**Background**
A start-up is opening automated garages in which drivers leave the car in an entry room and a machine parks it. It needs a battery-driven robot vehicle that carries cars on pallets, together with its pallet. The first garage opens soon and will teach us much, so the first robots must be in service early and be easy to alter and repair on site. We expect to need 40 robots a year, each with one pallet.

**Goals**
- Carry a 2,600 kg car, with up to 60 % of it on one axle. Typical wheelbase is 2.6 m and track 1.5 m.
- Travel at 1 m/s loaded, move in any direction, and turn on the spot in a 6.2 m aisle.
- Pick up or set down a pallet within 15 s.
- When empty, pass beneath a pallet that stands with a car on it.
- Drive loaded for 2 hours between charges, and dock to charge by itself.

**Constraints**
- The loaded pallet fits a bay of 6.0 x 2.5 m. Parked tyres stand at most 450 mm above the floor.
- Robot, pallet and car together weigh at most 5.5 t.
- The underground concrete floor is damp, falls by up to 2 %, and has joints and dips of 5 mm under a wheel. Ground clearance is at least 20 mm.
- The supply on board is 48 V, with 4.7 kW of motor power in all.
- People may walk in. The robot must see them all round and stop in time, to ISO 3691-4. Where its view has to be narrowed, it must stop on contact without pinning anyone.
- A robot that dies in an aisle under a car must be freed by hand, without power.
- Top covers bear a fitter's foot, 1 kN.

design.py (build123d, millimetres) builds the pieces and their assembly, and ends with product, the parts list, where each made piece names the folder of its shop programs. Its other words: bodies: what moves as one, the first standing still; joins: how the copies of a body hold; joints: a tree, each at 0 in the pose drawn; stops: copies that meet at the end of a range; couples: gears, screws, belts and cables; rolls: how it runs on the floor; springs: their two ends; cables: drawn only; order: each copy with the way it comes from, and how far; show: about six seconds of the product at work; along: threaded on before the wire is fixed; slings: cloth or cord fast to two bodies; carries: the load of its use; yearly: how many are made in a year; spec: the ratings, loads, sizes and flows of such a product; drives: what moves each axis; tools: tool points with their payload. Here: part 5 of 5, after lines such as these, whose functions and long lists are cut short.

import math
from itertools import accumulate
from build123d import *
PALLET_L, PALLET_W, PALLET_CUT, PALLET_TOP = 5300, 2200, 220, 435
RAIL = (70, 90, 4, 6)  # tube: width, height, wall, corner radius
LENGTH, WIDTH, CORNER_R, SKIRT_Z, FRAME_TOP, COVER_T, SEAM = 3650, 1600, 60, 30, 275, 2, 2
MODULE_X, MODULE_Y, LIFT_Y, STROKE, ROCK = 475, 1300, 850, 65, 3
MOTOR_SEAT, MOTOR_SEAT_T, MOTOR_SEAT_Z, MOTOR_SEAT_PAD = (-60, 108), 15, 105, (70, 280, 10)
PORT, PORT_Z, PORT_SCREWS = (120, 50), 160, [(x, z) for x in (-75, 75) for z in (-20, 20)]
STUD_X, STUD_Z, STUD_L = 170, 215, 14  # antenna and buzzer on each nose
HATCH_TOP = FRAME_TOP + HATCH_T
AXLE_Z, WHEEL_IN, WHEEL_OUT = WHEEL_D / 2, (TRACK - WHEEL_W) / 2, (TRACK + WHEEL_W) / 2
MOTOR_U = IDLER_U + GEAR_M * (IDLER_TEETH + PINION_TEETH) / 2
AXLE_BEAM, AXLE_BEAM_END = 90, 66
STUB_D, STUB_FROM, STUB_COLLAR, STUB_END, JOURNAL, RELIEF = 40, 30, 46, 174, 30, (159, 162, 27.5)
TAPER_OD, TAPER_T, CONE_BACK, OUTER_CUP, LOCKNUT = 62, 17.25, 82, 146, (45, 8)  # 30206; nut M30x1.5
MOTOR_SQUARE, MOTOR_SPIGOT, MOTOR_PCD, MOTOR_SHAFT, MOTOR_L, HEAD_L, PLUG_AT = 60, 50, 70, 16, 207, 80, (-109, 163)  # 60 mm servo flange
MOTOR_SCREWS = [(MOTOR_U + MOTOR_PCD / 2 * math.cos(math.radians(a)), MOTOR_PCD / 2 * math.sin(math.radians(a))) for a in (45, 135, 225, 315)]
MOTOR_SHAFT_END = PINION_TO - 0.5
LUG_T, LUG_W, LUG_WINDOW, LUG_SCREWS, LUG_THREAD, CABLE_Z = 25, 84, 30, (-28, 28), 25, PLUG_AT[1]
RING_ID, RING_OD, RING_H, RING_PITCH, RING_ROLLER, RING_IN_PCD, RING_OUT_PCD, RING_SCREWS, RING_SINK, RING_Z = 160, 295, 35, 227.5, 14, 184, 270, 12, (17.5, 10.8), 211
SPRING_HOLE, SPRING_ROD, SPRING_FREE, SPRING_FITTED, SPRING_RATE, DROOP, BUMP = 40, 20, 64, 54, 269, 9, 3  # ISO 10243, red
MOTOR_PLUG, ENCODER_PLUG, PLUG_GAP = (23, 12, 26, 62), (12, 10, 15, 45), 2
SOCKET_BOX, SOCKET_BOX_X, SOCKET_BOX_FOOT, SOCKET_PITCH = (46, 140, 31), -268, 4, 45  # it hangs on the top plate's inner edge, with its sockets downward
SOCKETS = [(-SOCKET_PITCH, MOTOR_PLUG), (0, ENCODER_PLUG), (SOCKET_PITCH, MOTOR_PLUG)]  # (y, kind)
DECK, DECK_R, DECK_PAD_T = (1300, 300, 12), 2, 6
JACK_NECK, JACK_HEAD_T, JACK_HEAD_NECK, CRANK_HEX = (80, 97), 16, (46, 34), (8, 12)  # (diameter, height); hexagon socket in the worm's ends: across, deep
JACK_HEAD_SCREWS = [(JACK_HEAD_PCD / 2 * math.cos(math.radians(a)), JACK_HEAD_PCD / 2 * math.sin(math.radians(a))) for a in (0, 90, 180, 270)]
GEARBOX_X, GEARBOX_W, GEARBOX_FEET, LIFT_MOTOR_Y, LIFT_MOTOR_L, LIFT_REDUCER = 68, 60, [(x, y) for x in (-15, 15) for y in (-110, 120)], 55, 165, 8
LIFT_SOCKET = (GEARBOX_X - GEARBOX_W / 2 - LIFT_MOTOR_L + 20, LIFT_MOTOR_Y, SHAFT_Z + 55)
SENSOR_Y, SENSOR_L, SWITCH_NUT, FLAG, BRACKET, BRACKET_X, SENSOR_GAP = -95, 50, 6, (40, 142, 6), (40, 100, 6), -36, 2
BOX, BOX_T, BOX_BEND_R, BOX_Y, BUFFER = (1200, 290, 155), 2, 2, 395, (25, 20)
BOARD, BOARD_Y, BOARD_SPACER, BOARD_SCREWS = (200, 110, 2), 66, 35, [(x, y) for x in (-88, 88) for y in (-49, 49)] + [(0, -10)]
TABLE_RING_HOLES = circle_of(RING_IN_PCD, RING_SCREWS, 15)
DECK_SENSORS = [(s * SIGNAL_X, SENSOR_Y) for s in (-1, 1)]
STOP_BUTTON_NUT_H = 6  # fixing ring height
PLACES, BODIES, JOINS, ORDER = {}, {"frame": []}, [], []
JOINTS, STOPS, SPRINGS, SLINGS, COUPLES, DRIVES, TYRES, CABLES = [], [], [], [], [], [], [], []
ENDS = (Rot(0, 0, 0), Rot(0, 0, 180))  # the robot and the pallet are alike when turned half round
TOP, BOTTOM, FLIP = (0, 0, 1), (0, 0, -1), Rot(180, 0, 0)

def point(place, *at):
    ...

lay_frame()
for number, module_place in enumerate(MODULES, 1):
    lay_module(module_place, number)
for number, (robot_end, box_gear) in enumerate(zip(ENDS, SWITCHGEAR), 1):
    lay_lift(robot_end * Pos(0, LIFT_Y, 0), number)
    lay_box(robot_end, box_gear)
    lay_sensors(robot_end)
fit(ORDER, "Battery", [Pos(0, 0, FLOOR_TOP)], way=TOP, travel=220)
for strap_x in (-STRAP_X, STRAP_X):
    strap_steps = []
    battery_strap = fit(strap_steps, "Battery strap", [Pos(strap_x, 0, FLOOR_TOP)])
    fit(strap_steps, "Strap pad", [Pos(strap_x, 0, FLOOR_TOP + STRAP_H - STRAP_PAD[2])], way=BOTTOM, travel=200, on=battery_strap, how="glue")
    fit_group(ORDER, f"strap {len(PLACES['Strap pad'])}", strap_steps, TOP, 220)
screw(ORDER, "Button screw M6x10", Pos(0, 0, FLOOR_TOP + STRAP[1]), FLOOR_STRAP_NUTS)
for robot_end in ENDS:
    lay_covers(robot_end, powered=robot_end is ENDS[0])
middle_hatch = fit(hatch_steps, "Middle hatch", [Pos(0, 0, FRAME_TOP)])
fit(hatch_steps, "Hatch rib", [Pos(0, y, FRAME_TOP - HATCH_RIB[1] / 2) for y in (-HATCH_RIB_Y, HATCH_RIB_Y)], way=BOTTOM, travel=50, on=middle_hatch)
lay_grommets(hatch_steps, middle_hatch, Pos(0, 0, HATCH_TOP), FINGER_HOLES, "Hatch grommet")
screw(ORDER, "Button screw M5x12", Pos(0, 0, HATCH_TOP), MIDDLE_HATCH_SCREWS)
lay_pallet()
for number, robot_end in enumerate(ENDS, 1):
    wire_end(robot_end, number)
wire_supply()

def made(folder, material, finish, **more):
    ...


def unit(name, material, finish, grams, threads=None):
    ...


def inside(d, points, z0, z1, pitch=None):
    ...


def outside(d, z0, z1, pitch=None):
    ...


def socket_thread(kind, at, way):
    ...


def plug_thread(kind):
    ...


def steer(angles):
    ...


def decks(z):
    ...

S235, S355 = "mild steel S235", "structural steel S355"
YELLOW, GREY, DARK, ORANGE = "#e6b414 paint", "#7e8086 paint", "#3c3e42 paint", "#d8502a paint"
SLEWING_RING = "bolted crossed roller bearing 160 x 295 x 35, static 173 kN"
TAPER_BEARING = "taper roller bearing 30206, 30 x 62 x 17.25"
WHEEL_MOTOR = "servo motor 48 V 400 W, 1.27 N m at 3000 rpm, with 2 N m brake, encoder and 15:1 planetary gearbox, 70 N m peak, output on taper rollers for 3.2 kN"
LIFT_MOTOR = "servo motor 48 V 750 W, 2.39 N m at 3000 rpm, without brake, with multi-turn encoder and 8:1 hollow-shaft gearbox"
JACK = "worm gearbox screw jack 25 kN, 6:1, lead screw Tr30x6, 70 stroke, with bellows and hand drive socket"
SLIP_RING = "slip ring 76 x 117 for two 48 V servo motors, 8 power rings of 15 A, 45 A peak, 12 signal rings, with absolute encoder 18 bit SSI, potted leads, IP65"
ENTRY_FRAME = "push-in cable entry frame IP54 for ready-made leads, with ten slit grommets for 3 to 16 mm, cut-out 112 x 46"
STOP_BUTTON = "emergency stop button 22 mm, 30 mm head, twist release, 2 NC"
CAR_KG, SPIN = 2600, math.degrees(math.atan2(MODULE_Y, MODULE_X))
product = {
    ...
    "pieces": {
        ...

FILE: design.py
        "Gear case": made("gear_case", "aluminium 6061-T6", "aluminium"),
        "Case lid": made("case_lid", "aluminium 6061-T6", "aluminium"),
        "Rocker pin": made("rocker_pin", "alloy steel 42CrMo4", "steel"),
        "Stub axle": made("stub_axle", "alloy steel 42CrMo4", "steel", threads=outside(JOURNAL, RELIEF[1], STUB_END, 1.5)),
        "Bush": made("bush", "phosphor bronze", "bronze"),
        "Hub gear": made("hub_gear", "case-hardening steel 16MnCr5", "steel"),
        "Idler": made("idler", "case-hardening steel 16MnCr5", "steel"),
        "Pinion": made("pinion", "case-hardening steel 16MnCr5", "steel"),
        "Lift deck": made("lift_deck", S355, DARK, threads=inside(12, DECK_SENSORS, 0, DECK[2], 1)),
        "Deck rib": made("deck_rib", S355, DARK),
        "Deck end rib": made("deck_end_rib", S355, DARK),
        "Switch flag": made("switch_flag", S355, DARK),
        "Guide post": made("guide_post", "steel C45", "chrome"),
        "Cross shaft": made("cross_shaft", "steel C45", DARK),
        "Strap pad": made("strap_pad", "foam", "black foam"),
        "Battery strap": made("battery_strap", S235, "zinc steel"),
        "Control box": made("control_box", "steel DC01", "light grey paint"),
        "Box end": made("box_end", "steel DC01", "light grey paint"),
        "Box rim": made("box_rim", S235, "light grey paint"),
        "Box gasket": made("box_gasket", "foam", "black foam"),
        "Box lid": made("box_lid", "steel DC01", "light grey paint"),
        "Mounting plate": made("mounting_plate", "aluminium 5052-H32", "aluminium"),
        "Cap screw M4x8": {"bought": "ISO4762 M4x8"},
        "Cap screw M4x10": {"bought": "ISO4762 M4x10"},
        "Cap screw M4x16": {"bought": "ISO4762 M4x16"},
        "Cap screw M6x16": {"bought": "ISO4762 M6x16"},
        "Cap screw M8x20": {"bought": "ISO4762 M8x20"},
        "Cap screw M8x25": {"bought": "ISO4762 M8x25"},
        "Cap screw M10x35": {"bought": "ISO4762 M10x35"},
        "Cap screw M10x90": {"bought": "ISO4762 M10x90 10.9"},
        "Cap screw M12x30": {"bought": "ISO4762 M12x30"},
        "Button screw M5x8": {"bought": "ISO7380 M5x8"},
        "Cover screw M5x8": {"bought": "ISO7380 M5x8", "finish": YELLOW},
        "Button screw M5x12": {"bought": "ISO7380 M5x12"},
        "Button screw M5x20": {"bought": "ISO7380 M5x20"},
        "Button screw M6x10": {"bought": "ISO7380 M6x10"},
        "Button screw M6x16": {"bought": "ISO7380 M6x16"},
        "Sunk screw M5x20": {"bought": "ISO10642 M5x20"},
        "Sunk screw M6x20": {"bought": "ISO10642 M6x20"},
        "Sunk screw M8x25": {"bought": "ISO10642 M8x25"},
        "Sunk screw M10x25": {"bought": "ISO10642 M10x25"},
        "Sunk screw M12x30": {"bought": "ISO10642 M12x30"},
        "Switch nut": {"bought": "ISO4035 M12x1"},
        "Stop bolt": {"bought": "ISO4017 M12x50"},
        "Stop bolt nut": {"bought": "ISO4032 M12"},
        "Lock nut M8": {"bought": "ISO7040 M8"},
        "Clinch nut": {"bought": "CLINCH M6"},
        "Lug dowel": unit("hardened dowel pin 8 m6 x 20, ISO 8734", "hardened steel", "ground steel", 8),
        "Idler pin": unit("hardened and ground axle pin 16 h6 x 36, 60 HRC, Ra 0.2", "hardened steel", "ground steel", 56),
        "Pinion key": unit("parallel key 5 x 5 x 25, DIN 6885 A", "steel C45", "steel", 5),
        "Shaft key": unit("parallel key 6 x 6 x 28, DIN 6885 A", "steel C45", "steel", 8),
        "End washer": unit("fender washer 5.3 x 20 x 1.5", "steel", "zinc steel", 3.4),
        "Axle nut": unit("self-locking bearing nut M30x1.5, 45 x 8", "steel", "zinc steel", 50, inside(JOURNAL, [(0, 0)], 0, LOCKNUT[1], 1.5)),
        "Lamp spacer": unit("spacer sleeve 4.3 x 8 x 8, nylon", "PA6", "black plastic", 0.4),
        "Board standoff": unit("hexagon standoff M4 x 35, male and female", "brass", "brass", 12, outside(4, 0, -6) + inside(4, [(0, 0)], BOARD_SPACER, BOARD_SPACER - 10)),
        "Cable bush": unit("long rubber grommet 12 x 62 for a 16 mm hole", "rubber EPDM", "black rubber", 8),
        "Blind grommet": unit("rubber grommet, blind, for a 45 mm hole, 45 x 37, 2 mm panel", "rubber", "black rubber", 9),
        "Hatch grommet": unit("rubber grommet, blind, for a 45 mm hole, 45 x 37, 4 mm panel", "rubber", "black rubber", 10),
        "Jack access plug": unit("push-in sealing plug for a 22 mm hole", "TPE", "black rubber", 2),
        "Guide access plug": unit("push-in sealing plug for a 16 mm hole", "TPE", "black rubber", 1.4),
        "Entry plate": unit(ENTRY_FRAME, "TPE on a rigid core", "black plastic", 50),
        "Entry grommets": unit(ENTRY_FRAME, "TPE", "grey rubber", 35),
        "Box mount": unit("rubber buffer mount 25 x 20 M6, stud and tapped hole", "rubber on steel plates", "black rubber", 28, outside(6, 0, -10) + inside(6, [(0, 0)], BUFFER[1], BUFFER[1] - 9)),
        "Module spring": unit(f"die spring {SPRING_HOLE} x {SPRING_ROD}, free length {SPRING_FREE}, {SPRING_RATE} N/mm, ISO 10243 red", "spring steel", "red paint", 270),
        "Cup bush": unit("wrapped composite bush 20 x 23 x 10, ISO 3547", "steel and PTFE", "bronze", 8),
        "Slewing ring outer": unit(SLEWING_RING, "bearing steel", "ground steel", 6546),
        "Slewing ring inner": unit(SLEWING_RING, "bearing steel", "ground steel", 4854, inside(10, TABLE_RING_HOLES, 0, RING_H)),
        "Bearing cup": unit(TAPER_BEARING, "bearing steel 100Cr6", "ground steel", 76),
        "Bearing cone": unit(TAPER_BEARING, "bearing steel 100Cr6", "ground steel", 154),
        "Needle bearing": unit("drawn cup needle bearing HK1616, 16 x 22 x 16", "bearing steel", "steel", 16),
        "Hub seal": unit("rotary shaft seal 90 x 110 x 8, type A, nbr", "rubber NBR", "black rubber", 45),
        "Tyre": unit("cast polyurethane tread 200 x 75 on a 160 rim, crowned, 95 Shore A, 1000 kg", "polyurethane", "#b9481f plastic", 970),
        "Wheel motor": unit(WHEEL_MOTOR, "aluminium and steel", "black paint", 2900, inside(5, [(u - MOTOR_U, v) for u, v in MOTOR_SCREWS], AXLE_BEAM_END, AXLE_BEAM_END - 12) + socket_thread(MOTOR_PLUG, (0, CABLE_Z - AXLE_Z, PLUG_AT[0]), TOP)),
        "Wheel motor shaft": unit(WHEEL_MOTOR, "steel", "ground steel", 150, inside(5, [(0, 0)], MOTOR_SHAFT_END, MOTOR_SHAFT_END - 13)),
        "Slip ring rotor": unit(SLIP_RING, "aluminium", "aluminium", 900),
        "Slip ring stator": unit(SLIP_RING, "aluminium", "black paint", 450),
        "Socket box": unit("terminal box IP65 with two M23 hybrid sockets 30 A and an M12 socket, 8 poles", "aluminium", "light grey paint", 420, [t for y, kind in SOCKETS for t in socket_thread(kind, (SOCKET_BOX_X, y, 0), BOTTOM)]),
        "Motor plug": unit("keyed hybrid cable plug M23, 30 A, for power, brake and encoder, cable to 15 mm", "zinc", "nickel", 110, plug_thread(MOTOR_PLUG)),
        "Encoder plug": unit("moulded cable plug M12 A, 8 pins, straight, 30 V, 2 A", "PA6 and brass", "black plastic", 15, plug_thread(ENCODER_PLUG)),
        "Jack housing": unit(JACK, "ductile iron", "blue paint", 5600),
        "Jack worm": unit(JACK, "hardened steel", "ground steel", 690),
        "Jack worm wheel": unit(JACK, "bronze", "bronze", 640),
        "Jack screw": unit(JACK, "steel C45", "steel", 2150, inside(10, JACK_HEAD_SCREWS, 0, -JACK_HEAD_T)),
        "Jack bellows": unit(JACK, "fabric", "black rubber", 50),
        "Lift motor": unit(LIFT_MOTOR, "aluminium and steel", "black paint", 7200, socket_thread(MOTOR_PLUG, (LIFT_SOCKET[0] - GEARBOX_X, LIFT_MOTOR_Y, LIFT_SOCKET[2] - MOTOR_SEAT_Z), (-1, 0, 0))),
        "Lift motor output": unit(LIFT_MOTOR, "steel", "ground steel", 1100),
        "Coupling": unit("Oldham coupling 20 x 50 x 66, clamp hubs with keyways, 30 N m, 1 mm offset", "aluminium and acetal", "aluminium", 260),
        "Proximity switch": unit("inductive proximity switch M12x1, 4 mm, 24 V PNP", "brass", "nickel", 25, outside(12, 0, 6 - SENSOR_L, 1)),
        "Stop button": unit(STOP_BUTTON, "PA6", "black plastic", 14, outside(22, -0.5, -13, 1.5)),
        "Stop button head": unit(STOP_BUTTON, "PA6", "#9a1812 plastic", 9),
        "Stop button nut": unit(STOP_BUTTON, "PA6", "grey plastic", 4, inside(22, [(0, 0)], -COVER_T, -COVER_T - STOP_BUTTON_NUT_H, 1.5)),
        "Stop button contacts": unit(STOP_BUTTON, "PA6", "grey plastic", 28),
        "Bumper edge": unit("safety bumper 70 x 130 x 1790 with two corners, 80 overtravel, on an aluminium rail, 24 V, two channels", "EPDM on aluminium", "black rubber", 3750),
        "Charging block": unit("AGV charging collector, two poles, 60 V 60 A", "PA6 and copper", "copper", 700, inside(6, PORT_SCREWS, 0, -12)),
        "Service panel": unit("operator station 24 V with key switch, reset button, brake release and a socket for a pendant and an outside supply, fused 5 A", "PC-ABS", "black plastic", 350, inside(6, PORT_SCREWS, 0, -12)),
        "Scanner": unit("safety laser scanner 275 deg, 24 V 4 W, with protective and warning fields, 128 field sets chosen over safe Ethernet, and a link socket that supplies and reads a second scanner", "aluminium and PC", "black plastic", 670),
        "Camera": unit("floor code camera with ring light, powered over Ethernet, 6 W", "aluminium", "black paint", 200),
        "Pallet camera": unit("pallet code camera with ring light, powered over Ethernet, 6 W", "aluminium", "black paint", 240),
        "Antenna": unit("WLAN puck antenna 2.4 and 5 GHz, M12x1 stud", "ASA", "black plastic", 60, outside(12, 0, STUD_L, 1)),
        "Battery": unit("lithium iron phosphate battery 48 V 100 Ah with BMS protection and thermistors", "steel case", "#27427a paint", 45000),
        "Wheel drive": unit("dual servo drive 48 V, 2 x 12 A, 35 A peak, CAN, safe speed, safe stop 1 and torque off, brake outputs with a diode-decoupled input for an outside release supply", "aluminium", "dark grey paint", 900),
        "Lift drive": unit("servo drive 48 V 20 A, 60 A peak, CAN, safe stop 1 and torque off", "aluminium", "dark grey paint", 850),
        "Fuse holder": unit("fuse 150 A 80 V DC in its holder", "PBT-GF30 V0", "black plastic", 180),
        "Charge fuse": unit("fuse 70 A 80 V DC in its holder", "PBT-GF30 V0", "black plastic", 170),
        "Control fuse": unit("fuse 15 A 80 V DC in its holder", "PBT-GF30 V0", "black plastic", 160),
        "Output fuses": unit("two fuses 7.5 A 32 V DC in their holder", "PBT-GF30 V0", "black plastic", 120),
        "Isolator": unit("battery isolator switch 48 V 250 A with lockable knob and stud covers", "PBT-GF30 V0", "red plastic", 450),
        "Contactor": unit("DC contactor 48 V 200 A, 24 V coil, with mirror contact and precharge", "PBT-GF30 V0", "black plastic", 430),
        "Bus block": unit("two-pole distribution block 160 A with branch fuses", "PA6 V0", "grey plastic", 420),
        "Radio switch": unit("industrial WLAN client with 8-port Ethernet switch, two ports with PoE, 24 V 24 W in all", "aluminium", "light grey paint", 450),
        "Converter": unit("isolated DC converter 48 V to 24 V 20 A", "aluminium", "aluminium", 1150),
        "Brake resistor": unit("brake chopper 58 V 70 A with aluminium-clad resistor 1 ohm 300 W, 3.4 kW for 3 s, and thermal cut-out", "aluminium", "#c9a23a paint", 1300),
        "Computer": unit("fanless industrial computer 24 V 30 W with CAN", "aluminium", "black paint", 1400),
        "Gyro": unit("yaw rate gyro 24 V 2 W", "aluminium", "orange paint", 250),
        "Buzzer": unit("warning sounder 24 V 3 W, M12x1 stud", "ABS", "black plastic", 70, outside(12, 0, STUD_L, 1)),
        "DIN rail": unit("top-hat rail 35 x 7.5 x 120, IEC 60715", "steel", "zinc steel", 40),
        "Safety controller": unit("safety controller 24 V 8 W, 32 inputs, 16 outputs, safe Ethernet and CAN, with rail clip", "PC V0", "yellow plastic", 380),
    },
    "bodies": BODIES,
    "joins": JOINS,
    "joints": JOINTS,
    "stops": STOPS,
    "springs": SPRINGS,
    "slings": SLINGS,
    "couples": COUPLES,
    "drives": DRIVES,
    "rolls": {"along": [0, 1, 0], "wheels": TYRES},  # with its modules swivelled it also runs sideways or spins
    "tools": [{"on": f"Deck pad-{k}", "at": point(end, 0, LIFT_Y, PALLET_TOP - RAIL[1]), "payload_kg": CAR_KG / 2} for k, end in enumerate(ENDS, 1)],
    # The car also bears on the pallet while that stands on its legs, which is the worse case
    "carries": [{"on": ["Side deck panel-1", "Side deck panel-2"], "newtons": round(CAR_KG * 9.81)}],

    # 48 V, 150 A: battery > fuse > isolator > two contactors in series > bus blocks > drives; minus straight to the bus blocks. A 70 A fuse and a third contactor join the charging block.
    # 24 V, 20 A: converter, fed ahead of the contactors through a 15 A fuse > a 7.5 A fuse for each board's 1.5 mm2 lead > on the boards, for plugs of 3 A or more: drives and brakes 2 x 2 A,
    #   computer 2 A, safety controller and coils 2.5 A; for plugs of 2 A: radio switch 1.5 A, sensors and lamps 1 A.
    # Outside 24 V, at most 3.4 A: service socket > its 5 A fuse > brake release switch > a blue two-core cable to each board > 2.5 A fuse > the dual drives' release inputs > the eight wheel brakes, and nothing else.
    # Braking: a chopper with a 1 ohm resistor on each bus block, behind the contactors, takes 3.4 kW at 58 V; a stop from 1 m/s returns 5 kW and 2.4 kJ at most.
    # Wheel motors, 8: 10 A, 30 A peak, each on one axis of a dual drive, by an orange hybrid cable with its brake and encoder, through its module's socket box and slip ring.
    # Lift motors, 2: 19 A, 57 A peak, each on its own drive, by an orange hybrid cable. Swivel encoders, 4, in the slip rings: green cables from the socket boxes to the dual drives' second inputs.
    # Stop buttons, bumpers and scanners: yellow cables, two channels, through the boards and their keyed, latched trunks to the safety controller; each end's buttons, bumper and pair of scanners have inputs of their own.
    #   A trip is a safe stop 1: the motors brake (8 kN, 0.3 m from 1 m/s); at a standstill, or after 0.8 s, torque enable and both contactors drop and the brakes hold.
    #   A squeezed bumper, once reset, leaves the pendant free to creep away from it; the stop buttons act throughout.
    #   The controller chooses the scanners' fields by heading, speed and load over the green cable of the first on each nose; a yellow one links the second to it. The narrow ones, which pass a pallet's legs or meet the charger, allow only 0.3 m/s
    #   straight along: from the first touch the loaded robot then stops in 52, or in 70 on its brakes alone, of the bumper's 77. Sideways and spinning moves always have the full fields.
    # Contactors, 3: coil and mirror contact by a grey cable each; one that stays shut bars the restart, and the robot doesn't leave the charger.
    # Service panel: grey cable to the safety controller. Its brake release works from the outside supply only, and needs neither battery nor controls.
    #   A dead robot sets its pallet down by hand, through the ways in its +X side, and is drawn out empty by a nose eye: 8 kN if its wheels stay braked or stand across, of the eye's 12.
    # Limit and pallet switches: black cables to the boards. Lamps and buzzers: grey cables to the boards. Drives and battery: violet CAN cables.
    # Cameras, 4: green cables to the radio switches, which power them (PoE) and which a green cable joins. Antennas: black cables to the same.
    "cables": CABLES,
    "order": ORDER,
    "show": [
        {"move": {"roll": 1500}, "seconds": 1.5},
        {"move": decks(-STROKE), "seconds": 1},
        {"move": steer([90] * 4), "seconds": 1},
        {"move": steer([SPIN, -SPIN, SPIN, -SPIN]), "seconds": 0.8},
        {"move": steer([0] * 4), "seconds": 0.7},
        {"move": decks(0), "seconds": 1},
        {"move": {"roll": 0}, "seconds": 1.5},
    ],
    "spec": {
        "size": [PALLET_L, PALLET_W, None],
        "grams": 1900000,
        "volts": 48,
        "watts": 4700,
        "loads": [{"on": hatch_copy, "newtons": 1000, "way": [0, 0, -1], "at": [0, y, HATCH_TOP]} for hatch_copy, y in (("Middle hatch-1", 0), ("End hatch-1", MODULE_Y))],  # a fitter's foot
    },
}
